**Background**

Research hospitals fit amputees with electrodes that return touch through the nerves of the arm. For this they need a left prosthetic hand, worn on the forearm, that grips by itself and reports how hard it grips. We build such hands to order, one or two per customer.

**Goals**

- Adult shape: palm at most 100 mm across the knuckles and 65 mm thick over the ball of the thumb; at most 250 mm from the palm's wrist end to the middle fingertip.
- At most 950 g with its forearm socket.
- Pinch, fist, hook and key grip. Key grip 7 N at the thumb's pad.
- The hooked fingers carry a 10 kg case; any one fingertip lifts 0.12 kg.
- Each digit runs its full travel, unloaded, within 2.5 s.
- A grip stays closed when the supply is cut.
- Separate force signals from index and middle finger, also while a grip is merely held.
- 50,000 grasps before a digit needs repair.
- The clinic changes a worn fingertip with one hand tool.

**Constraints**

- 20 hands a year, at a build cost of about 9,000 euros each, tooling included.
- Wrist connection 1/2-20 UNF, lockable at any roll angle.
- Isolated 9 V supply, at most 2.5 A; commands and readings by RS232. Both leads run outside the socket.
- The socket follows the wearer's cast, about 70 mm across the elbow's condyles, and stays on without straps.
- Indoor use on bare skin. Sweat must not pass from the socket into the hand.
- We have a small medical-device workshop: assembly and electronics benches, printing in several plastics, resin and rubber casting, CNC and manual machining, grinding and sheet work. Suppliers offer moulding, metal casting, heat treatment, coatings, composites, wire forming, gears and circuit boards.

## Design

**What the grips ask**

The case sets the strength. It puts 25 N on each finger, about 31 mm from the knuckle, or 0.78 N m at each knuckle. The key grip sets the thumb's drive: 7 N, 48 mm beyond its outer joint. The rest of the brief is about room, since all of this must fit in a palm and 14 mm fingers.

**Where the motors go**

A motor in each joint would need eleven, and a 13 mm motor fills a 14 mm finger. Motors in the forearm would tie the hand to one socket and send moving cords through the wrist. So the motors sit in the palm, and one cord bends both joints of a digit, 90° and 100°. When the first link meets an object, the end link goes on.

Five motors serve the hand: one each to bend thumb, index and middle, one to swing the thumb through 90°, and one for ring and little together. A sixth would cost another gearhead and clutch for two fingers that nearly always close together.

A 52 mm gearmotor in line with its 30 mm output shaft would take 82 mm, nearly all the room between the index finger's base and the wrist. So the motors that bend the digits lie beside their outputs, each joined by a spur pair of module 0.5. The largest wheels are 17 mm across, and the drives stand 18 mm apart.

**Pulleys and cords**

The knuckle pulley winds at 6.5 mm radius, about the most that a 14 mm finger hides. The outer one has 3.7 mm. That ratio, 1.76, equals the ratio of the pad's levers with the end link bent 28°: (48 + 41 cos 28°)/48 = 1.75. A pinch therefore keeps its pose as it tightens.

Full travel takes 6.5 × 1.57 + 3.7 × 1.75 = 16.7 mm of cord. Steel rope of 0.6 mm would bend round drums as small as 11 times its own diameter, too tight for 50,000 grasps. Braided UHMWPE bends better. It breaks at 600 N, or 350 N at a knot, while the case puts 25 × 31/6.5 = 119 N in it. Torsion springs and a rubber cord open the digits.

**Holding without current**

Through a 6.5 mm capstan the case would put 0.73 N m on a gearhead whose peak is 0.45 N m. Gear friction can't be the brake here. A two-way roller clutch on each capstan shaft lets the motor turn the shaft but wedges against the cord's pull, so the load ends in the drive block.

The wedge angle is 10°, so the clutch holds above a friction of tan 5° = 0.087. Under the case, two rollers press with about 680 N each. The contact stress is 0.418 √(680 × 206,000/(4 × 1.25)) = 2,200 MPa, which calls for hardened bearing steel with ground ramps and race.

Ring and little hang on a lead screw of 4 × 0.7 mm, which locks itself above a friction of about 0.054. Its slider pulls each cord through a spring, so one finger goes on when the other is blocked. The springs give from 21 N and the plungers bottom at 43 N. With a thread friction of 0.1, a pull of 70 N takes 22 N mm at the screw; the motor gives 42 N mm there at its rating.

**The thumb's two drives**

The thumb uses the same motor and clutch as the index, but a capstan of 3.3 mm radius. The key grip needs (7 × 48 + 14)/3.7 = 95 N in the cord, the 14 N mm being for the spring and the rubber cord. The drive reaches 100 N after losses. A 6.5 mm capstan would give half that pull. The price is speed: 1.8 s for full travel.

The swing has a 1024:1 gearhead rated at 0.3 N m. I estimate that the hardest pinch puts 0.26 N m on it. A clutch does not fit there, so a hard push moves the thumb aside until a pin meets a horn on the bracket, 4° past either end.

**Feeling the grip**

Motor current says nothing once a clutch holds the grip. Sensors in the fingertips would need wires across two moving joints. I measure the cord instead. Its sheath hangs in a free bow and pushes on a small cantilever in the knuckle base with the cord's full tension. At 45 N the gauge's centre sees 45 × 4.2/4.5 = 42 MPa, or about 590 microstrain in aluminium. The knuckle base catches the beam's end after 0.05 mm.

**Metal, resin and silicone for 20 hands**

One first link, end link and tip serve all five digits, and one base all four fingers. That gives 100 of each link a year, enough for good fixtures but not for casting dies. The open links are 6061-T6, which resists stress corrosion from sweat better than 7075-T6. The stronger 7075-T6 makes the frame, the drive block and the thumb's bracket inside.

The shells are printed in resin with 2 mm walls. Moulds for two large shells would never pay at this volume. Only the silicone tips get a mould, one for 100 tips a year. They cure cold round a sintered nylon bone and lock through two cross holes.

The socket is sintered PA12, to be drawn from each wearer's cast; a laminate would need hand work for every wearer. The model has only a round stand-in so far, 71 mm wide inside at the condyles. Its wings close in above the condyles. The wrist stud's bore and the adapter's thread are both blind, and the adapter is bedded in epoxy with its screws, to keep sweat out of the hand. A jam nut locks the roll.

Gearmotors, ball bearings, rollers, dowels, gauges, cords and standard screws are bought.

**Leads and boards**

The main board lies over the motors. Each motor has a six-wire lead with a flag that names its socket; the gauges take a seven-pin plug, so theirs can't be swapped with a motor's. Current limits protect the gears and keep the supply to 3 × 0.28 + 0.13 + 0.75 + 0.2 = 1.9 A. A saddle clamps both outer leads to the wrist plate. They and the thumb's sheath pass notches open to the shell's parting, so the back comes off with everything connected.

**Building and servicing**

Fingers are pinned up on their bases and screwed to the frame, then the thumb's swing unit goes on. The drive block is filled as a unit, the thumb's gears first while a key still reaches their set screws, and slides in from the wrist. Wrist plate, boards, shells and socket follow. One M1.6 screw frees a fingertip, and under it a hollow screw adjusts the cord by 3 mm. A cord that breaks at its capstan means taking the drives out.

**Check against the brief**

- Size: met. 89 mm across the knuckles, about 56 mm over the ball of the thumb, 219 mm long.
- Mass: to be weighed. The budget is 640 g for the hand and 130 g for the socket, 770 g; my own estimate is higher, about 855 g.
- Pinch, fist and hook: met. Each digit bends 90° and 100°, and the thumb swings through 90° to full opposition.
- Key grip 7 N: to be tested, since only the peak pull reaches it. With the end link bent about 28°, the pose that a pinch keeps, 100 N gives 7.3 N at the worse end of the base joint's travel. The rated 66 N gives about 4.7 N.
- Case: to be tested. The cords bear it, with 119 N against 350 N at the knots, but it puts 0.78 N m on the clutches of index and middle and on the one M3 set screw that holds each capstan. Ring and little yield by up to 6.5 mm of cord before their plungers bottom.
- Fingertip 0.12 kg (1.2 N): met, narrowly at the rated pull. In the fully bent ring finger, spring and rubber cord take 22 N mm at the outer joint. The rated 27 N then gives (27 × 3.7 − 22)/57 = 1.4 N and the peak 35 N gives 1.9 N, each less about 0.1 N for the finger's own weight.
- Travel within 2.5 s: met. 0.9 s for index and middle, 1.4 s for ring and little, 1.8 s for the thumb.
- Grip without supply: missed in the hardest pinch, the rest to be tested. The clutches depend on an oil with friction of 0.10 to 0.12, a thin margin over 0.087, and thinner under the case, where I estimate that they need 0.095. That could drop the case, so the wedge angle must shrink; by how much has to be worked out with the motor, since a tighter wedge is harder to free. The thumb's swing has only gearhead friction. It runs back at 0.35 N m, of which its holding current of 25 mA bears about 9 × 0.025/1.57 = 0.14 N m, as the motor runs free at 15 rpm, or 1.57 rad/s, on 9 V; without it at most about 0.21 N m is left against the pinch's 0.26 N m. The swing axis needs a friction brake, sized by test, which takes some of the motor's torque.
- Force signals: provided at both fingers, also in a held grip; calibration to be tested.
- 50,000 grasps: to be tested. The joints are open and unsealed, and the thumb's sheath arches outside the shell.
- Fingertip change: met, one hex key.
- Wrist, supply and RS232: met. 1/2-20 UNF with jam nut, 9 V at 1.9 A, both leads outside the socket.
- Socket: still to be drawn from the wearer's cast. Its hold on the arm is to be tested on the wearer, and so is its seal against sweat. That its painted nylon suits bare skin isn't shown either; it needs skin-contact tests to ISO 10993 before a wearer tries it.
- Cost: not costed. Five motors, shared digit pieces, printed shells and a single mould serve it, but parts, tooling and our hours must be added up against the 9,000 euros before release.

The model below still lacks the smaller wedge angle, the hand release and the swing brake. I won't release it without all three.

One habit must be taught: a heavy case is set down before the hand opens, because the motor may fail to free a clutch under that load. A caught case could still drag the wearer, and without current the lead screw holds ring and little shut too, so all four fingers need a release that the other hand can work under load and without current; room for it has to be found.

design.py (build123d, millimetres) builds the pieces and their assembly, and ends with product, the parts list, where each made piece names the folder of its shop programs. Its other words: bodies: what moves as one, the first standing still; joins: how the copies of a body hold; joints: a tree, each at 0 in the pose drawn; stops: copies that meet at the end of a range; couples: gears, screws, belts and cables; springs: their two ends; cables: drawn only; order: each copy with the way it comes from, and how far; show: about six seconds of the product at work; stands: false if it is held, hung or bolted down; mounted: what a wall, door or bench holds; yearly: how many are made in a year; spec: the ratings, loads, sizes and flows of such a product; drives: what moves each axis; tools: tool points with their payload; harnesses: wires and cables with their ends, holds and runs, cut to length. Part 1 of 3:

FILE: design.py
"""Tendon-driven left prosthetic hand with tendon force sensing: five digits, eleven joints, five motors."""
import math
from collections import namedtuple
from functools import cache
from itertools import accumulate

from build123d import *

# In the hand, x runs to the elbow, y out of the palm and z to the thumb's side.
# In a digit, X runs to the tip, Y to the side that grips and Z along the joint pins.
X, Y, Z = Vector(1, 0, 0), Vector(0, 1, 0), Vector(0, 0, 1)

# Axes
FINGERS = ("index", "middle", "ring", "little")
DIGITS = (*FINGERS, "thumb")
KNUCKLE_AT = {"index": (-104, 4, 78), "middle": (-114, 0, 57), "ring": (-112, 0, 34.5), "little": (-107, 0, 14)}
FAN = {"index": 8, "middle": 4, "ring": -4, "little": -6}
KNUCKLE_BEND = {"index": 63, "middle": 73, "ring": 45, "little": 45, "thumb": 23}
OUTER_BEND = {"index": 27, "middle": 46, "ring": 76, "little": 76, "thumb": 32}
KNUCKLE_RANGE, OUTER_RANGE, SWING_RANGE = 90, 100, 90
SWING_AT, SWING_SLANT, THUMB_ARM = (-38, 18, 91), 35, 30
SWING = 22  # from full opposition

# Links
LINK_D, LINK_LENGTH, LINK_BORE_D, LINK_BORE_END = 14, 41, 8, 25
TONGUE_W, FORK_W, SLOT_W = 8, 8.7, 2.5
LINK_TAIL, LINK_LOBE_R, LINK_CUTAWAY, WINDOW_END, WINDOW_R, WINDOW_BEVEL = 7, 3.9, 9.5, 13, 2.9, 0.6
LINK_SLOT_START, SIDE_SLOT_START, SIDE_SLOT_W = 32, 29, 2.5
CORD_WAY_D, CORD_WAY_Y = 2.4, 4.8
KNUCKLE_R, OUTER_R, CORNER_R = 7, 5.5, 1.65
END_LOBE_R, END_ROOT, END_COLLAR, COLLAR_D, COLLAR_T = 4, 8.5, 11, 15.2, 1.5
STEM_D, STEM_END, TIP_SCREW_AT = 6, 25, (15.5, 4.6, 0)
PIN_D, PIN_SPOT_D, PIN_SPOT_DEPTH = 3, 4.5, 0.6
PRESS, RUN = 0.02, 0.03  # what a reamer is under or over a bought pin
BOND = 0.03  # what a piece is under its bore, for retaining compound
BUSH_D, BUSH_LENGTH, BUSH_FLANGE = 4.5, 2.5, (5.6, 0.3)

# Knuckle bases and thumb carrier
PLATE_FRONT, PLATE_REAR, PLATE_BACK, PLATE_PALM, PLATE_W = -11, -18, -17, 8.2, 15
STUB_END, LEDGE_Y = -4, 1
GROOVE_FLOOR, CARRIER_SLOT_FLOOR = -13, -11.3
BAND_PIN_AT, SMALL_PIN_D = (-8.6, -4.6), 2
PIN_SEAT, SMALL_PIN_SEAT = PIN_D - PRESS / 2, SMALL_PIN_D - PRESS / 2
BASE_SCREW_Y, BASE_SCREW_Z, BASE_DOWEL_Y, DOWEL_OUT = -2.5, 4, -9, 3
DOWEL_SCREW_X, DOWEL_SCREW_WELL = -16, 3
SEAT_W, SEAT_FLOOR, SEAT_ROOT, SEAT_GAP = 4, GROOVE_FLOOR + 0.1, (-7, 0.5), 0.5
BEAM_T, BEAM_Y, SEAT_BOSS_T, GAUGE_Y = 2.6, (-1, 4.8), 4, (0.4, 4.2)
BEAM_TRAVEL = 0.05  # at about 150 N of tendon, under half its yield, the beam's end lands on the knuckle base
ARM_W, CARRIER_COLLAR, CARRIER_SINK_D = 10, 3, 3.5
TURN_AT, TURN_R, SWING_TRACK = (-15.6, 2.9), 3.3, 2.3  # tendon roller and magnets in the carrier

# Soft tip: X, Y of the back, Y of the pad, half width
TIP_ROWS = [(12.5, -7.5, 7.5, 7.5), (17, -7.2, 7.3, 7.2), (23, -6.7, 7, 7.2), (29, -6.8, 7, 7.6), (35, -7, 7.4, 8), (41, -4.9, 9, 7.9),
            (47, -2.7, 10.8, 7.8), (51, -1.1, 11.3, 7.1), (54, 0.5, 11, 5.8), (56, 2.1, 10, 4.2), (57.1, 3.7, 8.6, 2.6), (57.5, 5.2, 7.2, 1.1)]
BONE_ROWS = [(12.5, -6.3, 6.3, 6), (17, -5.9, 5.9, 5.6), (24, -5.2, 5, 5.2), (34, -5, 4.8, 5.2), (42, -2.7, 5.8, 4.8),
             (48, -0.2, 7, 4.4), (52, 2.4, 7, 2.8), (53, 4, 6, 1.2)]
BONE_KEYS, BONE_KEY_D = ((39.5, 0.8), (46.5, 2.9)), 3  # cross holes that the skin fills
BONE_FLANGE_D, NAIL_X, NAIL_L, NAIL_W, NAIL_RISE = COLLAR_D, 48, 12, 9, 0.4
CREASE_AT, CREASE_R, CREASE_W = (33, -2.5), 8.8, 4  # the fold under the tip's fixed bend: centre and radius of its root, width of its V

# Tendons, pulleys and return springs
TENDON_D, SHEATH_D, SHEATH_SOCKET, SHEATH_BOW, BAND_D = 0.6, 1.6, 2.5, 8, 1.6
KNOT_HOLE_D, KNOT_D, KNOT_LENGTH = 0.8, 2, 3
# The pulleys' radii have the ratio of the pad's levers about the two joints with the end link bent 28 degrees, so a pinch keeps that pose as it tightens.
KNUCKLE_PULLEY_R, OUTER_PULLEY_R, PULLEY_W, PULLEY_GROOVE, PULLEY_LIP = 6.5, 3.7, 2.3, 1.3, 0.4
CRIMP_D, CRIMP_LENGTH, BAND_RISE, BAND_PULL = 2.2, 2.5, 1, 2  # the elastic cord lies so far outside the tendon, and pulls with so many N
BAND_END_Y = -4.3
ADJUSTER_D, ADJUSTER_LENGTH, ADJUSTER_OUT, ADJUSTER_RANGE = 2.5, 8, 1, 3
RECESS_FLOOR, RECESS_W, LEG_Z = 2, 1.7, 2.3
# The knuckle springs are of square music wire and the outer ones of flat; in a full fist they bear 1120 MPa at most.
WIRE_W, COIL_PITCH = 0.5, 0.52  # along the pin; a coil's "wire" is its thickness across it
Coil = namedtuple("Coil", "wire r turns fixed_leg fixed_lean fixed_dip moving_leg moving_lean hub_r rim_end")
KNUCKLE_COIL = Coil(0.5, 5.2, 3, 6, 30, 25, 15, 11, 4.3, 2.5)
OUTER_COIL = Coil(0.4, 4, 3, 9, 0, 0, 10.5, 0, 3, 2)
DIP_AT, DIP_R = 3, 2.5  # clear of the coil, a knuckle spring's fixed leg is bent down into its slot in the tongue
# Degrees that the knuckle's and the outer spring are wound in a straight digit: index and middle bend at the knuckle first, to pinch; ring and little curl first.
PRELOAD = {"index": (10, 30), "middle": (15, 20), "ring": (50, 10), "little": (50, 10), "thumb": (35, 10)}
WIRE_MODULUS = 206000

# Shells. Round the palm: its widest point (x, y, z), and where the rounding meets the back (x, z) and the palm (x, z)
PALM_OUTLINE = [((7, -8, 45), (-11, 45), (-1, 45)), ((6, -7, 25), (-12, 28), (-2, 26)), ((0, -4, 8), (-16, 20), (-7, 16)),
                ((-14, -4, 2), (-23, 15), (-17, 12)), ((-40, -6, 1), (-42, 10), (-42, 11)), ((-66, -9, 1), (-65, 7), (-65, 11)),
                ((-85, -11, 1), (-81, 5), (-78, 11)), ((-92, -12, 5), (-86, 7), (-82, 13)), ((-95, -11, 15), (-87, 16), (-84, 19)),
                ((-97, -10, 26), (-88, 26), (-86, 27)), ((-100, -9, 36), (-90, 36), (-88, 36)), ((-101, -9, 47), (-91, 47), (-90, 47)),
                ((-102, -9, 58), (-91, 57), (-90, 56)), ((-99, -9, 66), (-88, 63), (-88, 62)), ((-94, -9, 72), (-85, 68), (-85, 67)),
                ((-91, -6, 81), (-83, 73), (-83, 71)), ((-88, 3, 89), (-80, 77), (-80, 74)), ((-77, 9, 90), (-73, 78), (-73, 75)),
                ((-60, 10, 90), (-57, 79), (-58, 79)), ((-46, 10, 97), (-44, 82), (-45, 86)), ((-32, 10, 106), (-34, 84), (-32, 92)),
                ((-19, 8, 104), (-27, 84), (-22, 91)), ((-10, 3, 96), (-22, 81), (-14, 86)), ((0, -1, 93), (-15, 80), (-7, 83)),
                ((6, -6, 84), (-11, 76), (-2, 78)), ((7, -8, 65), (-10, 63), (-1, 64))]
PALM_PANELS = (0, 4, 9, 14, 22, len(PALM_OUTLINE))
BACK_Y, PALM_Y = -23.5, 25.5
THENAR_AXIS = (16, -4)  # its y, and how far it lies under the swing axis
THENAR_ROWS = [(-52, 5), (-38, 12.2), (-12, 14.5), (6, 16), (15, 14), (20, 9), (21, 4)]  # along the swing axis, radius
SHELL_WALL, PARTING_Y, WEB_TOP, HUMP_FACE, SCOOP_R = 2, 12.5, 88, 8.3, 10
THUMB_WINDOW = (-8, 14.5, 5, -6.5)  # along the swing axis from and to, its edge in y, its floor below the axis
SILL_BEVEL = (3, 1.2)  # of that edge: width, depth
VALLEY_Z, VALLEY_X, VALLEY_R, VALLEY_SLOPE = (25, 45, 64), (-104, -52), 36, 1.2  # between the knuckles
LEAD_SLOT_W = 3.6
LEAD_SLOT_END = {"index": -16, "middle": -19, "ring": -21, "little": -21}
SHELL_SCREW_AT, SHELL_SCREW_SEAT, SHELL_BOSS_D = ((-75, 80), (-72, 10)), -18.5, 7
SHEATH_EXIT, SHEATH_EXIT_WAY, SHEATH_SLOT_W = (-19.5, 7, 102.5), (0.1, 0.6, 0.8), 2.8
SHELL_GAP, LIP_T, LIP_H = 0.3, 1.2, 2
LIP_SPANS = [((-56, -28), (0, 10)), ((0, 10), (18, 40)), ((0, 10), (70, 82)), ((-84, -70), (80, 90))]  # x and z

# Wrist and socket
WRIST_X, WRIST_Y, WRIST_Z, NECK_D = 24, 2.5, 54, 16
SOCKET_TILT = (0, 2, -7)
# Along the forearm, radius. The socket is widest at the elbow's condyles and closes in above them
SOCKET_ROWS = [(1, 28), (40, 28.5), (85, 30), (125, 34), (165, 37.5), (190, 38), (215, 31)]
SOCKET_TRIM = [(140, 50), (168, 17, 20), (213, 17, 10), (213, -14, 10), (188, -50)]  # the brim from the side: open at the crook, a wing over each condyle
SOCKET_RIM, SOCKET_RECESS, SOCKET_EDGE_R = 1.5, 0.5, 0.8
SOCKET_WALL, SOCKET_FLOOR, SOCKET_CAP_T = 2.5, 6, 1.2
ADAPTER_D, ADAPTER_LENGTH, ADAPTER_FLANGE, ADAPTER_PCD, ADAPTER_SCREW_SEAT = 17, 12, (42, 4.5), 34, 8.3
STUD_D, STUD_PITCH, STUD_LENGTH = 12.7, 1.27, 20.5  # 1/2-20 UNF, the usual adult prosthetic wrist
ADAPTER_THREAD, ADAPTER_BORE, ADAPTER_FLOOR = 14, 18.5, 1.5  # depths of the thread and of its blind hole, and the wall behind
NECK_END, SHANK_D, SHANK_LENGTH, STUD_BORE = 16.5, 11, 13, (6, 28)
LOCK_NUT_D, LOCK_NUT_T, LOCK_NUT_FLATS = 18, 6, 16

# Drives, side by side in the palm
DRIVE_Z = {"ring": 20, "middle": 38, "index": 56, "thumb": 74}
WINCHES = ("index", "middle", "thumb")
BETWEEN_Z = (29, 47, 65)
MODULE, BACKLASH, GEAR_W, HUB_D, HUB_END = 0.5, 0.04, 3.5, 8.6, 8
PINION_TEETH, WHEEL_TEETH, SCREW_WHEEL_TEETH, SCREW_PINION_TEETH = 30, 32, 26, 28
MOTOR_Y = -5.5
CLUTCH_Y = MOTOR_Y + MODULE * (PINION_TEETH + WHEEL_TEETH) / 2
SCREW_Y = MOTOR_Y + MODULE * (SCREW_WHEEL_TEETH + SCREW_PINION_TEETH) / 2
BLOCK_X, BLOCK_T, BLOCK_Y, BLOCK_Z = -12, 10, (-13.5, 19), (5, 85.5)
BLOCK_FRONT, BEARING_FLOOR, BEARING_PRESS = BLOCK_X - BLOCK_T, 1 - BLOCK_T, 0.01
MOTOR_D, MOTOR_LENGTH, LONG_MOTOR_LENGTH, MOTOR_WALL, MOTOR_PILOT_D, MOTOR_PCD, SHAFT_D = 13, 52, 55, 4.5, 5, 9.6, 3
SWING_MOTOR_D, SWING_MOTOR_LENGTH, SWING_HEAD_D, SWING_HEAD_LENGTH = 10, 44, 12, 22
SWING_NOSE_D, SWING_NOSE_PITCH, SWING_NOSE_LENGTH, SWING_PILOT_D = 6, 0.5, 5.5, 7
PILOT_LENGTH, PILOT_PLAY, SHAFT_BUSH_LENGTH, FLAT_DEPTH = 1.5, 0.02, 2.8, 0.4
CAPSTAN_RPM, SLIDER_RPM = 28, 950
BEARING_684, BEARING_683 = (4, 9, 4, 5.6), (3, 7, 3, 4.3)  # bore, outside, width, outside of the inner ring
THRUST_BEARING = (3, 8, 3.5, 1)  # F3-8M: bore, outside, height, thickness of a washer

# Two-way roller clutch and capstan; Z counts from the drive block's rear face
# Ramps and race are ground to 0.005. The clutch runs in traction oil, friction 0.10 to 0.12, without grease or solid lubricant.
# It holds from 0.087 (0.095 under a 10 kg case), and comes free with 0.25 to 0.77 of the torque that it holds, so the motor opens any grip that it made.
RING_OD, RING_ID, RING_W, RING_PRESS = 16, 13, 4.5, 0.03
ROLLER_D, ROLLER_LENGTH, ROLLER_ANGLE, WEDGE_ANGLE, DOG_ANGLE, DOG_LENGTH = 2.5, 4, 30, 10, 56, 8
ROLLER_R = (RING_ID - ROLLER_D) / 2
RAMP = ROLLER_R * math.cos(math.radians(WEDGE_ANGLE)) - ROLLER_D / 2
CAM_TOP, CAM_SHOULDER, CAM_LUG_W, CAM_D, CAM_Z = 3.6, 2.9, 3, 12.4, (-4.3, 0.1)
CAM_SHAFT_D, CAM_COLLAR_D, CAM_ENDS, WHEEL_PLAY = 4, 5.4, (-24.5, 5.8), 0.04
GEAR_Z, CLIP_Z, CLIP_GROOVE, CLIP = 0.2, 3.8, 0.7, (3.2, 7, 0.6)
CLUTCH_SPRING = (0.2, 1.7, 6, 3.6)  # wire, outside, active coils, free length
CAPSTAN_R, THUMB_CAPSTAN_R, CAPSTAN_D, CAPSTAN_Z, DRUM_Z = 6.5, 3.3, 14, (-20.5, BEARING_FLOOR), (-20.2, -10.5)
WINDING_R = {"index": CAPSTAN_R, "middle": CAPSTAN_R, "thumb": THUMB_CAPSTAN_R}  # the thumb pulls harder, for the key grip
WINDS = {"index": -1, "middle": -1, "thumb": 1}  # the way that each capstan turns to close its digit
GROOVE_Z, GROOVE_W, ANCHOR_R, THUMB_ANCHOR_SLANT = -18.6, 1.3, 4.2, 25
KNOT_SPOT_D, KNOT_SPOT_DEPTH, THUMB_KNOT_DEPTH = 3, 3, 1.5  # the thumb's spot face, and the knot's pocket under it
STROKE = KNUCKLE_PULLEY_R * math.radians(KNUCKLE_RANGE) + OUTER_PULLEY_R * math.radians(OUTER_RANGE)
TENDON_X, TENDON_Y, THUMB_TENDON_LEAN = BLOCK_X + GROOVE_Z, CLUTCH_Y + CAPSTAN_R, 25

# End switches
MAGNET_D, MAGNET_T, MAGNET_TRACKS = 2, 1, (-12.4, -16)  # south poles out
HALL_REACH, CAPSTAN_HALL_ANGLE, SWING_HALL_ANGLE = 1.8, 14, 19  # a Hall switch trips so far before its magnet is under it
TAKE_UP = 1  # a capstan's spare travel at each end, for a tendon's stretch

# Guide plate
GUIDE_REAR = BLOCK_X + CAPSTAN_Z[0]
GUIDE_FRONT, GUIDE_HALF, SHELF_Y, RIDGE_X, RIDGE_Z = -38, 5.8, (12.5, 15.3), (-44, -40), (33, 72)
GUARD_REAR, GUARD_Y, GUARD_GAP = -29.7, (2, 18), 0.15  # the gap round drums and idlers is too narrow for a slack tendon
POST_Y, POST_D, GUIDE_DOWEL_D, GUIDE_DOWEL_Y = (3, 16.5), 4.8, 2.5, -1
BEARING_FLOAT = 0.3  # the bearing in the drive block locates each cam; the one in the guide plate stands so far off the capstan
IDLER_AT = {"middle": (TENDON_X - OUTER_PULLEY_R, BETWEEN_Z[1]), "index": (TENDON_X - OUTER_PULLEY_R, BETWEEN_Z[2])}
IDLER_PIN_DEPTH, IDLER_HEAD_D, IDLER_HEAD_T = 5, 5, 0.9

# Lead screw and equaliser of the ring and little fingers; the nut runs in PTFE grease
LEAD_D, LEAD_PITCH, LEAD_END, LEAD_RELIEF, THREAD_START = 4, 0.7, -42, (-12.4, -10.8), 0.5
LEAD_FLAT, LEAD_TAIL, TAIL_RELIEF_D = (3.9, 7.3), (8.6, 13), 2.3  # for the wheel's set screw, and the thread for the nut that takes the tendons' pull
THRUST_FLOOR = GEAR_Z - THRUST_BEARING[2]
SLIDER_OPEN, SLIDER_LENGTH, SLIDER_W, SLIDER_T, SLIDER_FLOOR, NUT_LENGTH = -73, 28, 21, 8.4, 2, 10
SLIDER_CREST, SLIDER_MAGNET, SLIDER_TRAVEL = (9, -3, 6.3, 22), (3.8, 8), 20.6  # crest: height, from, to, length
SPRING_OFFSET, SPRING_BORE_D, SPRING_FITTED, KEEPER_D, KEEPER_OFFSET = 6.3, 5.8, 21.5, 1.5, 4.5
EQUALISER_SPRING = (0.8, 5.4, 13, 28)  # wire, outside, active coils, free length: it gives from 21 N, and the plunger bottoms at 43 N, above the peak pull
PLUNGER_D, PLUNGER_HEAD, PLUNGER_STEM_D, PLUNGER_STEM, PLUNGER_POCKET = 5.6, 1.5, 3.5, 15, 10
ROD_D, ROD_OFFSET, ROD_LENGTH, ROD_DEPTH = 3, 6, 60, 5.5  # pressed in to length: its end takes the sheaths' thrust on the stop plate
STOP_PLATE_X, STOP_FOOT_END, STOP_FOOT_T, STOP_SCREW_X = (-78, -74), -62, 3, (-71, -65)

# Frame, swing bracket and wrist plate
RAIL_Y, RAIL_W, WALL_T, NOTCH_Y, NOTCH_W = (-7, 7), 4, 4, 2.5, 9
RAIL_Z = (BLOCK_Z[0] + RAIL_W / 2, BLOCK_Z[1] - RAIL_W / 2)
RAIL_SCREW_Y = (-1.5, 4)
ARM_ROOT, SPINE_W, SPINE_TOP, LUG_W, LUG_Y, EAR_Y = -90, 5, -8.5, 6, (-10.5, -4.8), 2.3
CHEEK_GAP, CHEEK_T, BRACKET_W, BRACKET_ENDS, BRACKET_FLOOR = 10.7, (9.5, 4), 11, (-20, 14), -7.7
BRACKET_SCREWS, BRACKET_SPOT_D = ((-17.2, BRACKET_FLOOR - 0.6, 2.7), (11.6, BRACKET_FLOOR, -2.5)), 4.2  # the screw under the gearhead is sunk
# A pin in the thumb carrier meets a horn of the bracket 4 degrees past each end of the swing, behind the end switches
SWING_STOP_R, SWING_STOP_LENGTH, SWING_STOP_DEPTH, HORN_FACE, HORN_ROOT_R = 7.2, 10, 7, -2, 1.25
WRIST_PLATE_X, WRIST_PLATE_Y, WRIST_PLATE_Z = (-3, 1), (-7, 19.5), (25.5, 68.5)
PALM_SCREW_AT, REAR_SCREW_AT = ((-93.3, RAIL_Y[1], 45.8), (BLOCK_X - BLOCK_T / 2, BLOCK_Y[1], BETWEEN_Z[1])), (4, 37)
PAD_AT, PAD_SIZE, PAD_T, PAD_FLOOR = (-52, 33), (52, 34), 2, 24.9

# Boards and leads
WASHER_T, MAIN_T, LIMIT_T, SWING_BOARD_T = 0.3, 1.6, 1, 0.8
MAIN_FRONT, MAIN_NOTCH, MAIN_REAR, MAIN_TOP = -63, -25, -13, 82
MAIN_OUTLINE = [(MAIN_FRONT, 12), (-24, 12), (MAIN_REAR, 22), (MAIN_REAR, 37), (MAIN_NOTCH, 37), (MAIN_NOTCH, 59), (MAIN_REAR, 59), (MAIN_REAR, 75),
                (-20, MAIN_TOP), (-58, MAIN_TOP), (MAIN_FRONT, 81)]
MAIN_SCREWS = [(x, z) for x in (BLOCK_X - BLOCK_T / 2, -52.5) for z in BETWEEN_Z[::2]]
LIMIT_SOCKET_AT = (-56, 42)
LIMIT_OUTLINE = [(-79.5, 19.5), (-21, 19.5), (-21, 78), (-35, 78), (-35, 66), (LIMIT_SOCKET_AT[0], 66), (LIMIT_SOCKET_AT[0], 29), (-79.5, 29)]
LIMIT_SCREWS = [(sum(RIDGE_X) / 2, 36), (sum(RIDGE_X) / 2, 60), (sum(STOP_PLATE_X) / 2, 24.5)]
SWING_BOARD_SIZE, SWING_BOARD_SCREW, SWING_PADS_Y = (9.8, 12), -3.9, -4.2
LEAD_Z, LEADS_APART, CABLE_D, BRAID_D = 47, 4.2, 3.2, 3.8
CLAMP_Y, CLAMP_SQUEEZE, CLAMP_WALL, CLAMP_EAR_T, CLAMP_SCREWS_APART, CLAMP_LENGTH = -11.8, 0.3, 1, 2, 17, 21.5
FRONT_SOCKETS = {"ring": 17.6, "limits": 26.4, "middle": 35.2, "swing": 45, "index": 54.8, "gauges": 65.1, "thumb": 75.4}
SWING_SOCKET_X, POWER_SOCKET_Z, LINK_SOCKET_Z, VOLTS = -31, 52, 43, 9
# The motors share one pin-out on JST SH 6. The gauges take JST SH 7 with pin 1 empty, so their lead and a motor's can't be swapped.
SOCKET_NETS = {**{m: (f"{m.upper()}_M1", f"{m.upper()}_M2", "GND", "+5V", f"{m.upper()}_A", f"{m.upper()}_B") for m in (*DRIVE_Z, "swing")},
               "limits": ("+5V", "GND", "SDA", "SCL"), "gauges": (None, "+5V", "INDEX_GAUGE", "GND", "+5V", "MIDDLE_GAUGE", "GND")}
SWING_LIMIT_NETS, POWER_NETS, LINK_NETS = ("SWING_IN", "GND", "+5V", "SWING_OUT"), ("GND", "VIN"), ("GND", "RS232_OUT", "RS232_IN")

# Screws: pitch, clearance hole, and the sizes of the heads
# Set screws, the screws of motors and frame, and the swing motor's nose go in with medium threadlocker.
PITCH = {1.6: 0.35, 2: 0.4, 2.5: 0.45, 3: 0.5, LEAD_D: LEAD_PITCH, SWING_NOSE_D: SWING_NOSE_PITCH, STUD_D: STUD_PITCH}
TAP_DRILL = {1.6: 1.25, 2: 1.6, 2.5: 2.05, 3: 2.5, LEAD_D: 3.3, SWING_NOSE_D: 5.5, STUD_D: 11.5}
CLEAR = {1.6: 1.8, 2: 2.4, 2.5: 2.9, 3: 3.4}
CAP_HEAD = {1.6: (3, 1.5), 2: (3.8, 1.5), 2.5: (4.5, 2), 3: (5.5, 2.5)}
NUT, HEX_HEAD_T = {2.5: (5, 2), 3: (5.5, 2.4)}, 1.7  # across flats, height
SUNK_HEAD = 2.24

# Frames of the digits and drives
SWING_FRAME = Pos(SWING_AT) * Rot(0, -SWING_SLANT, 0)
BASE = {f: Pos(KNUCKLE_AT[f]) * Rot(0, 180 + FAN[f], 0) for f in FINGERS}
BASE["thumb"] = SWING_FRAME * Rot(SWING, 0, 0) * Rot(0, 0, 90) * Pos(THUMB_ARM, 0, 0)
FIRST = {d: BASE[d] * Rot(0, 0, KNUCKLE_BEND[d]) for d in DIGITS}
OUTER = {d: FIRST[d] * Pos(LINK_LENGTH, 0, 0) for d in DIGITS}
END = {d: OUTER[d] * Rot(0, 0, OUTER_BEND[d]) for d in DIGITS}
WRIST = Pos(WRIST_X, WRIST_Y, WRIST_Z)
PULL = {d: KNUCKLE_PULLEY_R * math.radians(KNUCKLE_BEND[d]) + OUTER_PULLEY_R * math.radians(OUTER_BEND[d]) for d in DIGITS}


def point(frame, *xyz):
    return (frame * Pos(*xyz)).position


def way(frame, direction):
    return point(frame, direction) - frame.position


def polar(r, degrees, z=0):
    return Vector(r * math.cos(math.radians(degrees)), r * math.sin(math.radians(degrees)), z)


def facing(at, direction):
    """A place whose Z points that way."""
    return Location(Plane(at, z_dir=direction))


def on_drive(y, z, x=BLOCK_X):
    """A place on a drive's axis: Z to the wrist, X to the palm."""
    return Location(Plane((x, y, z), Y, X))


def across(y):
    """The sketch plane at that y, with x and z as its coordinates."""
    return Plane.XZ.offset(-y)


# Features. A hole is drilled, bored (with a flat floor), reamed, tapped or sunk (a 90 degree countersink).
Bore = namedtuple("Bore", "kind at along d depth through", defaults=[False])
POINT, PILOT_UNDER, PILOT_PAST, TAP_PAST, LEAD_IN = 0.3, 0.2, 0.6, 2, 0.3


def hole_steps(hole):
    """Diameter and depth of each step of a hole, from its mouth."""
    if hole.kind == "tapped" and not hole.through:
        return [(hole.d, hole.depth), (TAP_DRILL[hole.d], hole.depth + TAP_PAST * PITCH[hole.d])]
    if hole.kind == "reamed" and not hole.through:
        return [(hole.d, hole.depth), (round(hole.d - PILOT_UNDER, 1), hole.depth + PILOT_PAST)]
    return [(hole.d, hole.depth)]


def drill(holes):
    for hole in holes:
        mouth = Plane(hole.at, z_dir=hole.along)
        if hole.kind == "sunk":
            add(Solid.make_cone(hole.d / 2, 0, hole.d / 2, mouth), mode=Mode.SUBTRACT)
            continue
        for d, depth in hole_steps(hole):
            add(Solid.make_cylinder(d / 2, depth, mouth), mode=Mode.SUBTRACT)
        if hole.kind != "bored" and not hole.through:
            add(Solid.make_cone(d / 2, 0, POINT * d, mouth.offset(depth)), mode=Mode.SUBTRACT)


def block(xs, ys, zs, mode=Mode.ADD):
    """A box between two values on each axis."""
    corner, size = zip(*((min(pair), abs(pair[1] - pair[0])) for pair in (xs, ys, zs)))
    add(Solid.make_box(*size, Plane(corner)), mode=mode)


def barrel(d, start, end, plane=Plane.XY, mode=Mode.ADD):
    """A cylinder between two heights over a plane."""
    add(Solid.make_cylinder(d / 2, abs(end - start), plane.offset(min(start, end))), mode=mode)


def section_x(x):
    """The sketch plane at that x, with y and z as its coordinates."""
    return Plane.YZ.offset(x)


def both(width):
    return -width / 2, width / 2


def outline(corners, plane=Plane.XY):
    """A sketch through corners (x, y) or (x, y, radius)."""
    flat = [corner[:2] for corner in corners]
    clockwise = sum(a[0] * b[1] - a[1] * b[0] for a, b in zip(flat, flat[1:] + flat[:1])) < 0
    with BuildSketch(plane) as sketch:
        Polygon(*(flat[::-1] if clockwise else flat), align=None)
        for x, y, radius in (corner for corner in corners if len(corner) == 3):
            fillet(sketch.vertices().sort_by_distance((x, y, 0))[0], radius)
    return sketch.sketch


def sheath_stop(floor, along, socket, wall):
    """A socket that a sheath ends in, and the hole by which its tendon goes on."""
    return [Bore("bored", Vector(floor) - along * socket, along, SHEATH_D + 0.2, socket), Bore("drilled", floor, along, 1, wall, True)]


def bearing_seat(size, at, along, depth=None):
    return Bore("bored", at, along, size[1] - BEARING_PRESS, depth or size[2])


def lead_ins(seats):
    return [Bore("sunk", seat.at, seat.along, seat.d + 2 * LEAD_IN, 0) for seat in seats]


def magnet_hole(at, along):
    return Bore("bored", at, along, MAGNET_D + 0.1, MAGNET_T + 0.2)


# Digits
def spring_recess(coil, x):
    """The ring-shaped seat of a return spring in a tongue's side, open in front for the moving leg."""
    r = coil.hub_r + RECESS_W
    with BuildSketch(Plane((x, 0, RECESS_FLOOR))) as recess:
        Circle(r)
        Rectangle(LINK_D, 2 * r, align=(Align.MIN, Align.CENTER))
        with Locations((coil.rim_end, 0)):
            Rectangle(LINK_D, LINK_D, align=(Align.MIN, Align.CENTER))
        with Locations(Rot(0, 0, -coil.fixed_lean) * Pos(-coil.fixed_leg / 2, (RECESS_W - coil.wire) / 2 - coil.r)):
            SlotCenterToCenter(coil.fixed_leg, RECESS_W)
        Circle(coil.hub_r, mode=Mode.SUBTRACT)
    return recess.sketch


KNUCKLE_HOLES = [Bore("reamed", (0, 0, TONGUE_W / 2), -Z, BUSH_D, TONGUE_W, True)]
BAND_PIN_HOLE = Bore("reamed", (*BAND_PIN_AT, TONGUE_W / 2), -Z, SMALL_PIN_SEAT, TONGUE_W, True)
# A short slave pin keeps bushes and pulley in line while the fork goes on; the joint pin pushes it out and is pressed flush.
FORK_HOLES = [*(Bore("bored", side * LINK_D / 2, -side, PIN_SPOT_D, PIN_SPOT_DEPTH) for side in (Z, -Z)),
              *(Bore("sunk", side * (LINK_D / 2 - PIN_SPOT_DEPTH), -side, PIN_D + 2 * LEAD_IN, 0) for side in (Z, -Z)),
              Bore("reamed", Z * LINK_D / 2, -Z, PIN_SEAT, LINK_D, True)]


@cache
def knuckle():
    """The round tongue that a first link turns on, with the ledge that stops the link when straight and just past square."""
    with BuildPart() as part:
        barrel(PLATE_W, PLATE_FRONT, STUB_END, Plane.YZ)
        ledge = [(PLATE_FRONT, LEDGE_Y), (STUB_END, LEDGE_Y, CORNER_R), (STUB_END, KNUCKLE_R - 0.2), (PLATE_FRONT, KNUCKLE_R - 0.2)]
        extrude(outline(ledge), PLATE_W, both=True, mode=Mode.INTERSECT)
        block((PLATE_FRONT, 0), both(2 * KNUCKLE_R), both(TONGUE_W))
        Cylinder(KNUCKLE_R, TONGUE_W)
        extrude(spring_recess(KNUCKLE_COIL, 0), TONGUE_W, mode=Mode.SUBTRACT)
        drill([*KNUCKLE_HOLES, BAND_PIN_HOLE])
    return part.part


BASE_HOLES = [*(Bore("tapped", (PLATE_REAR, BASE_SCREW_Y, z), X, 2, 4.7) for z in both(2 * BASE_SCREW_Z)),
              Bore("reamed", (PLATE_REAR, BASE_DOWEL_Y, 0), X, SMALL_PIN_D + RUN, DOWEL_OUT + 0.3)]
# A set screw, reached through the shell's slot, takes up the dowel's play.
DOWEL_SCREW_AT = (DOWEL_SCREW_X, PLATE_BACK + DOWEL_SCREW_WELL, 0)
DOWEL_SCREW_HOLES = [Bore("bored", (DOWEL_SCREW_X, PLATE_BACK, 0), Y, CLEAR[2] - 0.2, DOWEL_SCREW_WELL),
                     Bore("tapped", DOWEL_SCREW_AT, Y, 2, BASE_DOWEL_Y - DOWEL_SCREW_AT[1], True)]


def make_knuckle_base():
    with BuildPart() as part:
        block((PLATE_REAR, PLATE_FRONT), (PLATE_BACK, PLATE_PALM), both(PLATE_W))
        add(knuckle())
        block((GROOVE_FLOOR, KNUCKLE_R + 1), (PLATE_BACK, PLATE_PALM), both(SLOT_W), Mode.SUBTRACT)
        with BuildSketch(section_x(PLATE_REAR)):  # pocket of the sheath seat's root
            with Locations((PLATE_PALM, 0)):
                SlotOverall(2 * (PLATE_PALM - SEAT_ROOT[0]) + 0.1, SEAT_W + 0.1)
        extrude(amount=SEAT_FLOOR - PLATE_REAR, mode=Mode.SUBTRACT)
        with BuildSketch(section_x(PLATE_REAR)):  # room for its beam to bend; the floor is the overload stop
            with Locations((PLATE_PALM, 0)):
                RectangleRounded(2 * (PLATE_PALM - SEAT_ROOT[1]), SEAT_W + 2 * SEAT_GAP, CORNER_R)
        extrude(amount=SEAT_FLOOR + BEAM_TRAVEL - PLATE_REAR, mode=Mode.SUBTRACT)
        drill(BASE_HOLES + DOWEL_SCREW_HOLES)
    return part.part


CARRIER_STOP = Vector(TURN_AT[0] - TURN_R, SHEATH_SOCKET - ARM_W / 2, 0)
ROLLER_ROOM = (CARRIER_STOP.X - 1.5, CARRIER_STOP.Y + 1.5)
CARRIER_TAIL = Pos(-THUMB_ARM, SWING_TRACK, 0) * Rot(0, -SWING_HALL_ANGLE, 0)
CARRIER_MAGNETS = [((HALL_REACH - THUMB_ARM, -SWING_TRACK, ARM_W / 2), -Z), (point(CARRIER_TAIL, -ARM_W / 2, 0, 0), way(CARRIER_TAIL, X))]  # swung out, opposed
SWING_STOP_HOLE = Bore("reamed", Vector(SWING_STOP_R - THUMB_ARM, -ARM_W / 2, 0), Y, PIN_D - PRESS, SWING_STOP_DEPTH)
CARRIER_HOLES = [Bore("reamed", (-THUMB_ARM, -ARM_W / 2, 0), Y, SHAFT_D, ARM_W, True), Bore("sunk", (-THUMB_ARM, 0, ARM_W / 2), -Z, CARRIER_SINK_D, 0),
                 *sheath_stop(CARRIER_STOP, Y, SHEATH_SOCKET, 1.5), magnet_hole(*CARRIER_MAGNETS[0]), SWING_STOP_HOLE]
CARRIER_JIG_HOLES = [Bore("tapped", (-THUMB_ARM, 0, ARM_W / 2), -Z, 3, ARM_W / 2, True), magnet_hole(*CARRIER_MAGNETS[1]),
                     Bore("reamed", (*TURN_AT, ARM_W / 2), -Z, SMALL_PIN_SEAT, ARM_W, True)]


def make_thumb_carrier():
    with BuildPart() as part:
        barrel(PLATE_W, PLATE_FRONT - CARRIER_COLLAR, PLATE_FRONT, Plane.YZ)
        add(knuckle())
        block((-THUMB_ARM, PLATE_FRONT - CARRIER_COLLAR), both(ARM_W), both(ARM_W))
        with Locations((-THUMB_ARM, 0, 0)):
            Cylinder(ARM_W / 2, ARM_W, rotation=(90, 0, 0))
        block((CARRIER_SLOT_FLOOR, KNUCKLE_R + 1), both(PLATE_W + 1), both(SLOT_W), Mode.SUBTRACT)
        with BuildSketch(across(ROLLER_ROOM[1])):  # room for the tendon roller
            SlotOverall(-2 * ROLLER_ROOM[0], SLOT_W)
        extrude(amount=-PLATE_W, mode=Mode.SUBTRACT)
        drill(CARRIER_HOLES + CARRIER_JIG_HOLES)
    return part.part


LINK_SHOULDER = LINK_LENGTH - END_LOBE_R - 0.05
LINK_BORE = Bore("drilled", (-LINK_TAIL, 0, 0), X, LINK_BORE_D, LINK_TAIL + LINK_BORE_END)
LINK_BUSH_HOLE = Bore("reamed", (LINK_LENGTH, 0, TONGUE_W / 2), -Z, BUSH_D, TONGUE_W, True)
LINK_CORD_WAYS = [Bore("drilled", (LINK_SLOT_START + 1, y, 0), -X, CORD_WAY_D, LINK_SLOT_START + 1 - WINDOW_END, True) for y in both(2 * CORD_WAY_Y)]


def make_first_link():
    r = LINK_D / 2
    with BuildPart() as part:
        barrel(LINK_D, -LINK_TAIL, LINK_LENGTH + r, Plane.YZ)
        with BuildSketch() as side:  # tail, lobe round the knuckle pin, cutaway, and the round tongue
            add(outline([(-LINK_TAIL, -r - 1, LINK_TAIL), (LINK_SHOULDER, -r - 1), (LINK_SHOULDER, -OUTER_R), (LINK_LENGTH, -OUTER_R), (LINK_LENGTH, OUTER_R),
                         (LINK_SHOULDER, OUTER_R), (LINK_SHOULDER, r + 1), (LINK_CUTAWAY, r + 1), (LINK_CUTAWAY, LINK_LOBE_R, CORNER_R),
                         (0, LINK_LOBE_R), (0, LEDGE_Y), (-LINK_TAIL, LEDGE_Y)]))
            Circle(LINK_LOBE_R)
            fillet(side.vertices().sort_by_distance((-LINK_LOBE_R, LEDGE_Y, 0))[0], 1.2)
            with Locations((LINK_LENGTH, 0)):
                Circle(OUTER_R)
        extrude(amount=LINK_D, both=True, mode=Mode.INTERSECT)
        for flank in (1, -1):
            block((LINK_SHOULDER, LINK_LENGTH + r), both(LINK_D), (flank * TONGUE_W / 2, flank * LINK_D), Mode.SUBTRACT)
            with BuildSketch(Plane.XY.offset(flank * RECESS_FLOOR)):
                with Locations(((SIDE_SLOT_START + LINK_SHOULDER + 1) / 2, (SIDE_SLOT_W - OUTER_COIL.wire) / 2 - OUTER_COIL.r)):
                    SlotOverall(LINK_SHOULDER + 1 - SIDE_SLOT_START, SIDE_SLOT_W)
            extrude(amount=flank * r, mode=Mode.SUBTRACT)
        with BuildSketch(Plane.XZ):  # fork and pulley slot
            with Locations((WINDOW_END, 0)):
                RectangleRounded(2 * WINDOW_END, FORK_W, WINDOW_R, align=(Align.MAX, Align.CENTER))
            with Locations((LINK_LENGTH, 0)):
                SlotOverall(2 * (LINK_LENGTH - LINK_SLOT_START), SLOT_W)
        extrude(amount=LINK_D, both=True, mode=Mode.SUBTRACT)
        with BuildSketch(across(WINDOW_BEVEL - r)):  # bevel of the window's end
            with Locations((WINDOW_END, 0)):
                RectangleRounded(2 * WINDOW_END, FORK_W, WINDOW_R, align=(Align.MAX, Align.CENTER))
        extrude(amount=2 * WINDOW_BEVEL, taper=-45, mode=Mode.SUBTRACT)
        extrude(spring_recess(OUTER_COIL, LINK_LENGTH), r, mode=Mode.SUBTRACT)
        drill([*FORK_HOLES, LINK_BUSH_HOLE, LINK_BORE, *LINK_CORD_WAYS])
    return part.part


END_HOLES = [Bore("drilled", (END_COLLAR, y, z), -X, d, END_COLLAR - END_ROOT + 0.2, True)
             for y, z, d in ((BAND_END_Y, 0, BAND_D + 0.2), (0.54 - OUTER_COIL.wire / 2 - OUTER_COIL.r, LEG_Z, 1.2))]
# The tendon goes on through the stem and is knotted behind a hollow screw with a lock nut, which sets its length
ADJUSTER_HOME = STEM_END + NUT[ADJUSTER_D][1]
ADJUSTER_HOLES = [Bore("tapped", (STEM_END, 0, 0), -X, ADJUSTER_D, ADJUSTER_LENGTH - 1.3),
                  Bore("drilled", (END_ROOT, 0, 0), X, 1.2, STEM_END - END_ROOT - ADJUSTER_LENGTH + 0.5, True)]
# One sunk screw on the gripping side holds the tip, which comes off to set or change tendon and cord
STEM_HOLE = Bore("tapped", (TIP_SCREW_AT[0], STEM_D / 2, 0), -Y, 1.6, STEM_D + 1, True)
TIP_WELL = Bore("bored", TIP_SCREW_AT, Y, CAP_HEAD[1.6][0] + 0.3, LINK_D)


def make_end_link():
    r = LINK_D / 2 + 1
    with BuildPart() as part:
        barrel(LINK_D, -END_LOBE_R - 1, END_COLLAR, Plane.YZ)
        with BuildSketch():
            tangent = polar(END_LOBE_R, 70)
            add(outline([(-END_LOBE_R, -r), (STEM_END, -r), (STEM_END, r), (END_ROOT, r), (END_ROOT, LEDGE_Y, CORNER_R), (tangent.X, tangent.Y), (-END_LOBE_R, 0)]))
            Circle(END_LOBE_R)
        extrude(amount=LINK_D, both=True, mode=Mode.INTERSECT)
        with BuildSketch(Plane.XZ):
            RectangleRounded(2 * END_ROOT, FORK_W, CORNER_R)
        extrude(amount=LINK_D, both=True, mode=Mode.SUBTRACT)
        barrel(COLLAR_D, END_COLLAR - COLLAR_T, END_COLLAR, Plane.YZ)
        barrel(STEM_D, END_COLLAR, STEM_END, Plane.YZ)
        chamfer(part.edges().sort_by(Axis.X)[-1], LEAD_IN)
        drill([*FORK_HOLES, *END_HOLES, *ADJUSTER_HOLES, STEM_HOLE])
    return part.part


def finger_form(rows):
    """A smooth fingertip through oval sections."""
    with BuildPart() as form:
        for x, back, pad, half in rows:
            with BuildSketch(Plane((x, (back + pad) / 2, 0), Y, X)):
                with BuildLine():
                    Spline([(polar((pad - back) / 2, a).X, polar(half, a).Y) for a in range(0, 360, 20)], periodic=True)
                make_face()
        loft()
    return form.part


@cache
def bone_core():
    with BuildPart() as part:
        add(finger_form(BONE_ROWS))
        with Locations(*BONE_KEYS):
            Cylinder(BONE_KEY_D / 2, LINK_D, mode=Mode.SUBTRACT)
    return part.part


BONE_BORE = Bore("bored", (END_COLLAR, 0, 0), X, STEM_D + 0.2, ADJUSTER_HOME + ADJUSTER_RANGE + HEX_HEAD_T + KNOT_LENGTH - END_COLLAR)


def make_tip_bone():
    with BuildPart() as part:
        add(bone_core())
        barrel(BONE_FLANGE_D, END_COLLAR, TIP_ROWS[0][0], Plane.YZ)
        with BuildSketch(section_x(END_COLLAR)):  # room for the cord's crimp
            with Locations((BAND_END_Y / 2, 0)):
                SlotCenterToCenter(-BAND_END_Y, CRIMP_D + 0.4)
        extrude(amount=CRIMP_LENGTH + 0.4, mode=Mode.SUBTRACT)
        drill([BONE_BORE, TIP_WELL, Bore("bored", TIP_SCREW_AT, -Y, CLEAR[1.6], TIP_SCREW_AT[1])])
    return part.part


@cache
def tip_skin():
    form = finger_form(TIP_ROWS)
    with BuildPart() as part:
        with BuildSketch(across(-LINK_D)):
            with Locations((NAIL_X, 0)):
                RectangleRounded(NAIL_L, NAIL_W, 4)
        extrude(amount=LINK_D + 4, dir=Y)
        add(Pos(0, -NAIL_RISE, 0) * form, mode=Mode.INTERSECT)
        add(form)
        with BuildSketch(Plane((*CREASE_AT, 0))):
            with Locations((0, CREASE_R)):
                Polygon((0, 0), (CREASE_W / 2, CREASE_W / 2), (-CREASE_W / 2, CREASE_W / 2), align=None)
        revolve(axis=Axis((*CREASE_AT, 0), X), mode=Mode.SUBTRACT)
    return part.part


def make_soft_tip():
    with BuildPart() as part:
        add(tip_skin())
        add(bone_core(), mode=Mode.SUBTRACT)
        drill([TIP_WELL])
    return part.part


def make_joint_bush():
    """Bonded in up to its flange, which the fork runs against"""
    with BuildPart() as part:
        barrel(BUSH_D - BOND, 0, BUSH_LENGTH)
        chamfer(part.edges().sort_by(Axis.Z)[-1], LEAD_IN)
        barrel(BUSH_FLANGE[0], -BUSH_FLANGE[1], 0)
        Hole((PIN_D + RUN) / 2)
    return part.part


def pulley(r, pin=PIN_D):
    with BuildPart() as part:
        Cylinder(r + PULLEY_LIP, PULLEY_W)
        Cylinder(r + 1, PULLEY_GROOVE, mode=Mode.SUBTRACT)
        Cylinder(r - TENDON_D / 2, PULLEY_GROOVE)
        Hole((pin + RUN) / 2)
    return part.part


def make_knuckle_pulley():
    return pulley(KNUCKLE_PULLEY_R)


def make_small_pulley():
    return pulley(OUTER_PULLEY_R)


def make_tendon_roller():
    return pulley(TURN_R, SMALL_PIN_D)


def coil_wrap(coil, bend):
    return 360 * coil.turns + coil.fixed_lean + coil.moving_lean + bend


def coil_start(coil, bend):
    """Where the fixed leg meets the coil, and the leg's heading."""
    return polar(coil.r, -90 - coil.fixed_lean, LEG_Z + COIL_PITCH * coil_wrap(coil, bend) / 360), polar(1, -coil.fixed_lean)


def fixed_leg_tip(coil, bend):
    """Where the fixed leg ends, and its heading there."""
    start, heading = coil_start(coil, bend)
    slope = polar(1, coil.fixed_dip)
    rising = heading * slope.X + Z * slope.Y
    return start - heading * DIP_AT - rising * (coil.fixed_leg - DIP_AT), rising


def make_return_spring(coil, bend):
    """A torsion spring as it sits in a joint that is bent so far; it winds tighter as the joint closes"""
    start, heading = coil_start(coil, bend)
    with BuildPart() as part:
        with BuildSketch(Plane(start, Z, heading)):
            Rectangle(WIRE_W, coil.wire)
        sweep(path=Plane(Z * start.Z, heading.cross(Z), -Z) * Edge.make_helix(COIL_PITCH, start.Z - LEG_Z, coil.r, lefthand=True), is_frenet=True)
        moving_end, fixed_end = part.faces().filter_by(GeomType.PLANE).sort_by(Axis.Z)
        extrude(moving_end, coil.moving_leg)
        if coil.fixed_dip:
            with BuildLine() as leg:
                FilletPolyline(start, start - heading * DIP_AT, fixed_leg_tip(coil, bend)[0], radius=DIP_R)
            sweep(fixed_end, leg.wire())
        else:
            extrude(fixed_end, coil.fixed_leg)
    return part.part


SEAT_STOP = Vector(SEAT_FLOOR - SEAT_BOSS_T + SHEATH_SOCKET, KNUCKLE_PULLEY_R, 0)
SEAT_HOLES = sheath_stop(SEAT_STOP, X, SHEATH_SOCKET, SEAT_BOSS_T - SHEATH_SOCKET)


def make_sheath_seat():
    """The cantilever that a sheath pushes on with its tendon's tension; its root is shut in between knuckle base and frame"""
    boss, beam = SEAT_FLOOR - SEAT_BOSS_T, SEAT_FLOOR - BEAM_T
    with BuildPart() as part:
        corners = [(PLATE_REAR, SEAT_ROOT[0]), (SEAT_FLOOR, SEAT_ROOT[0]), (SEAT_FLOOR, PLATE_PALM), (boss, PLATE_PALM), (boss, BEAM_Y[1]),
                   (beam, BEAM_Y[1], 1.25), (beam, BEAM_Y[0], 1.25), (PLATE_REAR, BEAM_Y[0])]
        extrude(outline(corners), SEAT_W / 2, both=True)
        fillet(part.edges().filter_by(Axis.X).group_by(Axis.Y)[0], SEAT_W / 2 - 0.05)
        drill(SEAT_HOLES)
    return part.part


# Shells and socket
def palm_contour(side, angle):
    """Points of a contour line so many degrees round the edge toward the back (side 0) or the palm (side 1)."""
    inward, rise, points = 1 - math.cos(math.radians(angle)), math.sin(math.radians(angle)), []
    for (x, y, z), *flats in PALM_OUTLINE:
        start, face = ((y, BACK_Y), (PARTING_Y + 1, PALM_Y))[side]
        points.append(Vector(x + (flats[side][0] - x) * inward, start + (face - start) * rise, z + (flats[side][1] - z) * inward))
    return points


def palm_section(side, angle, wall):
    """That contour as a smooth wire, a wall's thickness under the surface."""
    waist, ring = palm_contour(1, 0), palm_contour(side, angle)
    run = [0, *accumulate((b - a).length for a, b in zip(waist, waist[1:] + waist[:1]))]

    def slopes(points):
        chords = [(b - a) / (t - s) for a, b, s, t in zip(points, points[1:] + points[:1], run, run[1:])]
        return [(chords[i - 1] + chord) / 2 for i, chord in enumerate(chords)]

    rising = [(b - a) * (1 if side else -1) for a, b in zip(palm_contour(side, angle - 1), palm_contour(side, angle + 1))]
    inward = [(-Y if side else Y) if angle == 90 else up.cross(slope).normalized() for up, slope in zip(rising, slopes(ring))]
    points = [p + n * wall for p, n in zip(ring, inward)]
    closed, ways = points + points[:1], slopes(points) * 2
    return Wire([Edge.make_spline(closed[a:b + 1], [ways[a], ways[b]], parameters=run[a:b + 1], scale=False) for a, b in zip(PALM_PANELS, PALM_PANELS[1:])])

@cache
def palm_form(wall=0):
    """The palm's outer body, or the room that lies a wall's thickness inside it."""
    back, palm = ([palm_section(side, angle, wall) for angle in range(0, 91, 18)] for side in (0, 1))
    skin = [face for sections in (back, [back[0], palm[0]], palm) for face in Shell.make_loft(sections).faces()]
    crest = point(SWING_FRAME, 40, 0, HUMP_FACE - wall)
    foot = crest.X - (crest.Z - WEB_TOP + wall) / math.tan(math.radians(SWING_SLANT))
    scoop = outline([(-120, WEB_TOP - wall), (foot, WEB_TOP - wall, SCOOP_R + wall), (crest.X, crest.Z), (-120, crest.Z)], across(0))
    thenar = Plane(SWING_FRAME * Pos(0, THENAR_AXIS[0] - SWING_AT[1], THENAR_AXIS[1]) * Rot(-120, 0, 0))
    ball = [(min(a, THENAR_ROWS[-1][0] - wall - r / 5), r - wall) for a, r in THENAR_ROWS]
    with BuildPart() as form:
        add(Solid(Shell([*skin, Face(back[-1]), Face(palm[-1])])))
        with BuildSketch(thenar):  # the ball of the thumb
            with BuildLine():
                Spline(ball)
                Polyline(ball[-1], (ball[-1][0], 0), (ball[0][0], 0), ball[0])
            make_face()
        revolve(axis=Axis(thenar.origin, thenar.x_dir))
        extrude(scoop, 50, both=True, mode=Mode.SUBTRACT)  # the web between index and thumb
    return form.part


@cache
def palm_wall():
    """Both shells in one, with the thumb's window and the hole for the neck."""
    start, end, edge, floor = THUMB_WINDOW
    with BuildPart() as part:
        add(palm_form())
        add(palm_form(SHELL_WALL), mode=Mode.SUBTRACT)
        with BuildSketch(Plane(SWING_FRAME * Pos((start + end) / 2, edge - SWING_AT[1], floor))):
            RectangleRounded(end - start, 40, 1.5, align=(Align.CENTER, Align.MIN))
        extrude(amount=30, mode=Mode.SUBTRACT)
        barrel(NECK_D + 2 * SHELL_GAP, 0, NECK_END, Plane((0, WRIST_Y, WRIST_Z), Y, X), Mode.SUBTRACT)
    return part.part


def shell_bosses(bosses):
    """Bosses (foot, way to the wall, diameter) that end inside the wall."""
    with BuildPart() as part:
        for foot, along, d in bosses:
            barrel(d, 0, 25, Plane(foot, z_dir=along))
        add(palm_form(SHELL_WALL / 2), mode=Mode.INTERSECT)
    return part.part


def screw_well(seat, out):
    """Counterbore and clearance hole for an M2 cap screw in a shell."""
    return [Bore("bored", seat, out, CAP_HEAD[2][0] + 0.5, 20), Bore("bored", seat, -out, CLEAR[2], 9)]


LEADS_W = LEADS_APART + BRAID_D


def make_back_shell():
    with BuildPart() as part:
        add(palm_wall())
        block((-120, 20), (PARTING_Y, 50), (-10, 120), Mode.SUBTRACT)
        block((0, NECK_END), (WRIST_Y, 50), [WRIST_Z + z for z in both(NECK_D + 2 * SHELL_GAP + 0.2)], Mode.SUBTRACT)
        for finger in FINGERS:
            with BuildSketch(Plane(BASE[finger] * Pos(PLATE_REAR - SHELL_GAP, PLATE_BACK - SHELL_GAP))):
                Rectangle(20, 40, align=Align.MIN)
            extrude(amount=PLATE_W / 2 + SHELL_GAP, both=True, mode=Mode.SUBTRACT)
            with BuildSketch(Plane(BASE[finger] * Pos(0, PLATE_BACK + 1) * Rot(90, 0, 0))):
                SlotOverall(-2 * LEAD_SLOT_END[finger], LEAD_SLOT_W)
            extrude(amount=15, mode=Mode.SUBTRACT)
        start, end, edge, _ = THUMB_WINDOW
        width, depth = SILL_BEVEL
        sill = Plane(SWING_FRAME * Pos(start, edge - SWING_AT[1], HUMP_FACE) * Location(Plane.YZ))
        extrude(outline([(width, -2 * depth), (width, depth), (-2 * width, depth)], sill), end - start, mode=Mode.SUBTRACT)
        for z in VALLEY_Z:
            axis = Plane((VALLEY_X[1], BACK_Y - VALLEY_R, z), Z, polar(1, 180 - VALLEY_SLOPE))
            barrel(2 * VALLEY_R, -5, VALLEY_X[1] - VALLEY_X[0], axis, Mode.SUBTRACT)
        add(shell_bosses([*(((x, LUG_Y[0], z), -Y, SHELL_BOSS_D) for x, z in SHELL_SCREW_AT), ((WRIST_PLATE_X[1], *REAR_SCREW_AT), X, SHELL_BOSS_D)]))
        for x, z in SHELL_SCREW_AT:
            drill([*screw_well((x, SHELL_SCREW_SEAT, z), -Y), Bore("sunk", (x, BACK_Y - 0.5, z), Y, SHELL_BOSS_D + 1.6, 0)])
        drill(screw_well((WRIST_PLATE_X[1] + 2.5, *REAR_SCREW_AT), X))
        # The ways of the leads and of the thumb's sheath are open to the parting, so the shell comes off without them
        with BuildSketch(section_x(0)):
            with Locations((CLAMP_Y - BRAID_D - SHELL_GAP, LEAD_Z)):
                RectangleRounded(40, LEADS_W + 2 * SHELL_GAP, CABLE_D / 2, align=(Align.MIN, Align.CENTER))
        extrude(amount=NECK_END, mode=Mode.SUBTRACT)
        with BuildSketch(Plane(SHEATH_EXIT, Y.cross(Vector(SHEATH_EXIT_WAY)), SHEATH_EXIT_WAY)):
            with Locations((0, PARTING_Y / 2)):
                SlotCenterToCenter(PARTING_Y, SHEATH_SLOT_W, rotation=90)
        extrude(amount=6, both=True, mode=Mode.SUBTRACT)
    return part.part


def make_palm_shell():
    _, end, edge, floor = THUMB_WINDOW
    with BuildPart() as side:  # all beyond the parting, with tongues that close the back shell's notches
        block((-120, 20), (PARTING_Y, 50), (-10, 120))
        block((0, 15), (WRIST_Y + 4, 20), (LEAD_Z - LEADS_W / 2, WRIST_Z + (NECK_D + SHELL_GAP) / 2))
        for finger in FINGERS[1:]:
            with BuildSketch(Plane(BASE[finger] * Pos(PLATE_REAR, PLATE_PALM + SHELL_GAP))):
                Rectangle(12, 10, align=Align.MIN)
            extrude(amount=PLATE_W / 2, both=True)
    with BuildPart() as rebate:
        block((-120, 20), (edge - 1, PARTING_Y), (-10, 120))
        add(palm_form(SHELL_WALL + SHELL_GAP), mode=Mode.SUBTRACT)
    with BuildPart() as lips:
        for xs, zs in LIP_SPANS:
            block(xs, (PARTING_Y - LIP_H, PARTING_Y + LIP_H), zs)
        add(palm_form(SHELL_WALL / 2), mode=Mode.INTERSECT)
        add([palm_form(SHELL_WALL + SHELL_GAP + LIP_T), rebate.part], mode=Mode.SUBTRACT)
    with BuildPart() as cheek:  # closes the ball of the thumb at the window's end
        with BuildSketch(Plane(SWING_FRAME * Pos(end, edge - SWING_AT[1], floor))):
            Rectangle(LIP_T, 40, align=Align.MIN)
        extrude(amount=30)
        add(palm_form(SHELL_WALL / 2), mode=Mode.INTERSECT)
        add(rebate.part, mode=Mode.SUBTRACT)
    with BuildPart() as part:
        add(palm_wall())
        add(side.part, mode=Mode.INTERSECT)
        add([lips.part, cheek.part])
        front, rear = map(Vector, PALM_SCREW_AT)
        add(shell_bosses([(front, Y, 4.4), (front + Y * 1.5, Y, SHELL_BOSS_D), (rear, Y, SHELL_BOSS_D)]))
        drill(screw_well(front + Y * 4, Y) + screw_well(rear + Y * 4, Y))
        with BuildSketch(across(PAD_FLOOR)):
            with Locations(PAD_AT):
                RectangleRounded(PAD_SIZE[0] + 2 * SHELL_GAP, PAD_SIZE[1] + 2 * SHELL_GAP, 10)
        extrude(amount=-PAD_T, mode=Mode.SUBTRACT)
    return part.part


def make_palm_pad():
    with BuildPart() as part:
        with BuildSketch():
            RectangleRounded(*PAD_SIZE, 10)
        extrude(amount=PAD_T)
    return part.part


STUD_PIN_HOLE = Bore("drilled", (0, SHANK_D / 2, -SHANK_LENGTH / 2), -Y, PIN_D, SHANK_D, True)


def make_wrist_stud():
    """Its shank is bonded and pinned in the neck; its bore is blind, so it shuts the neck"""
    with BuildPart() as part:
        barrel(STUD_D, 0, STUD_LENGTH)
        barrel(SHANK_D - BOND, -SHANK_LENGTH, 0)
        chamfer(part.edges().sort_by(Axis.Z)[0], LEAD_IN)
        chamfer(part.edges().sort_by(Axis.Z)[-1], 2 * THREAD_START)
        drill([Bore("drilled", (0, 0, -SHANK_LENGTH), Z, *STUD_BORE), STUD_PIN_HOLE])
    return part.part


def make_wrist_nut():
    """Jammed against the adapter with 10 N m, it locks the hand at any angle of roll"""
    with BuildPart() as part:
        barrel(LOCK_NUT_D, -LOCK_NUT_T, 0)
        block(both(LOCK_NUT_FLATS), both(LOCK_NUT_D + 1), (-LOCK_NUT_T, 0), Mode.INTERSECT)
        Hole(STUD_D / 2)
    return part.part


ADAPTER_HOLES = [Bore("tapped", polar(ADAPTER_PCD / 2, a, ADAPTER_LENGTH + ADAPTER_FLANGE[1]), -Z, 3, ADAPTER_FLANGE[1], True) for a in range(45, 360, 90)]
ADAPTER = Rot(0, 90, 0)
ADAPTER_SCREWS = [point(ADAPTER, hole.at.X, hole.at.Y, ADAPTER_SCREW_SEAT) for hole in ADAPTER_HOLES]


def make_socket_adapter():
    """Closed toward the arm, and bedded in epoxy with its screws, so no sweat leaves the socket toward the hand"""
    with BuildPart() as part:
        barrel(ADAPTER_D, 0, ADAPTER_BORE + ADAPTER_FLOOR)
        barrel(ADAPTER_FLANGE[0], ADAPTER_LENGTH, ADAPTER_LENGTH + ADAPTER_FLANGE[1])
        chamfer(part.edges().sort_by(Axis.Z)[0], LEAD_IN)
        chamfer(part.edges().sort_by(Axis.Z)[-1], ADAPTER_FLOOR)
        drill([Bore("bored", (0, 0, 0), Z, STUD_D, ADAPTER_THREAD), Bore("bored", (0, 0, 0), Z, TAP_DRILL[STUD_D], ADAPTER_BORE), *ADAPTER_HOLES])
    return part.part
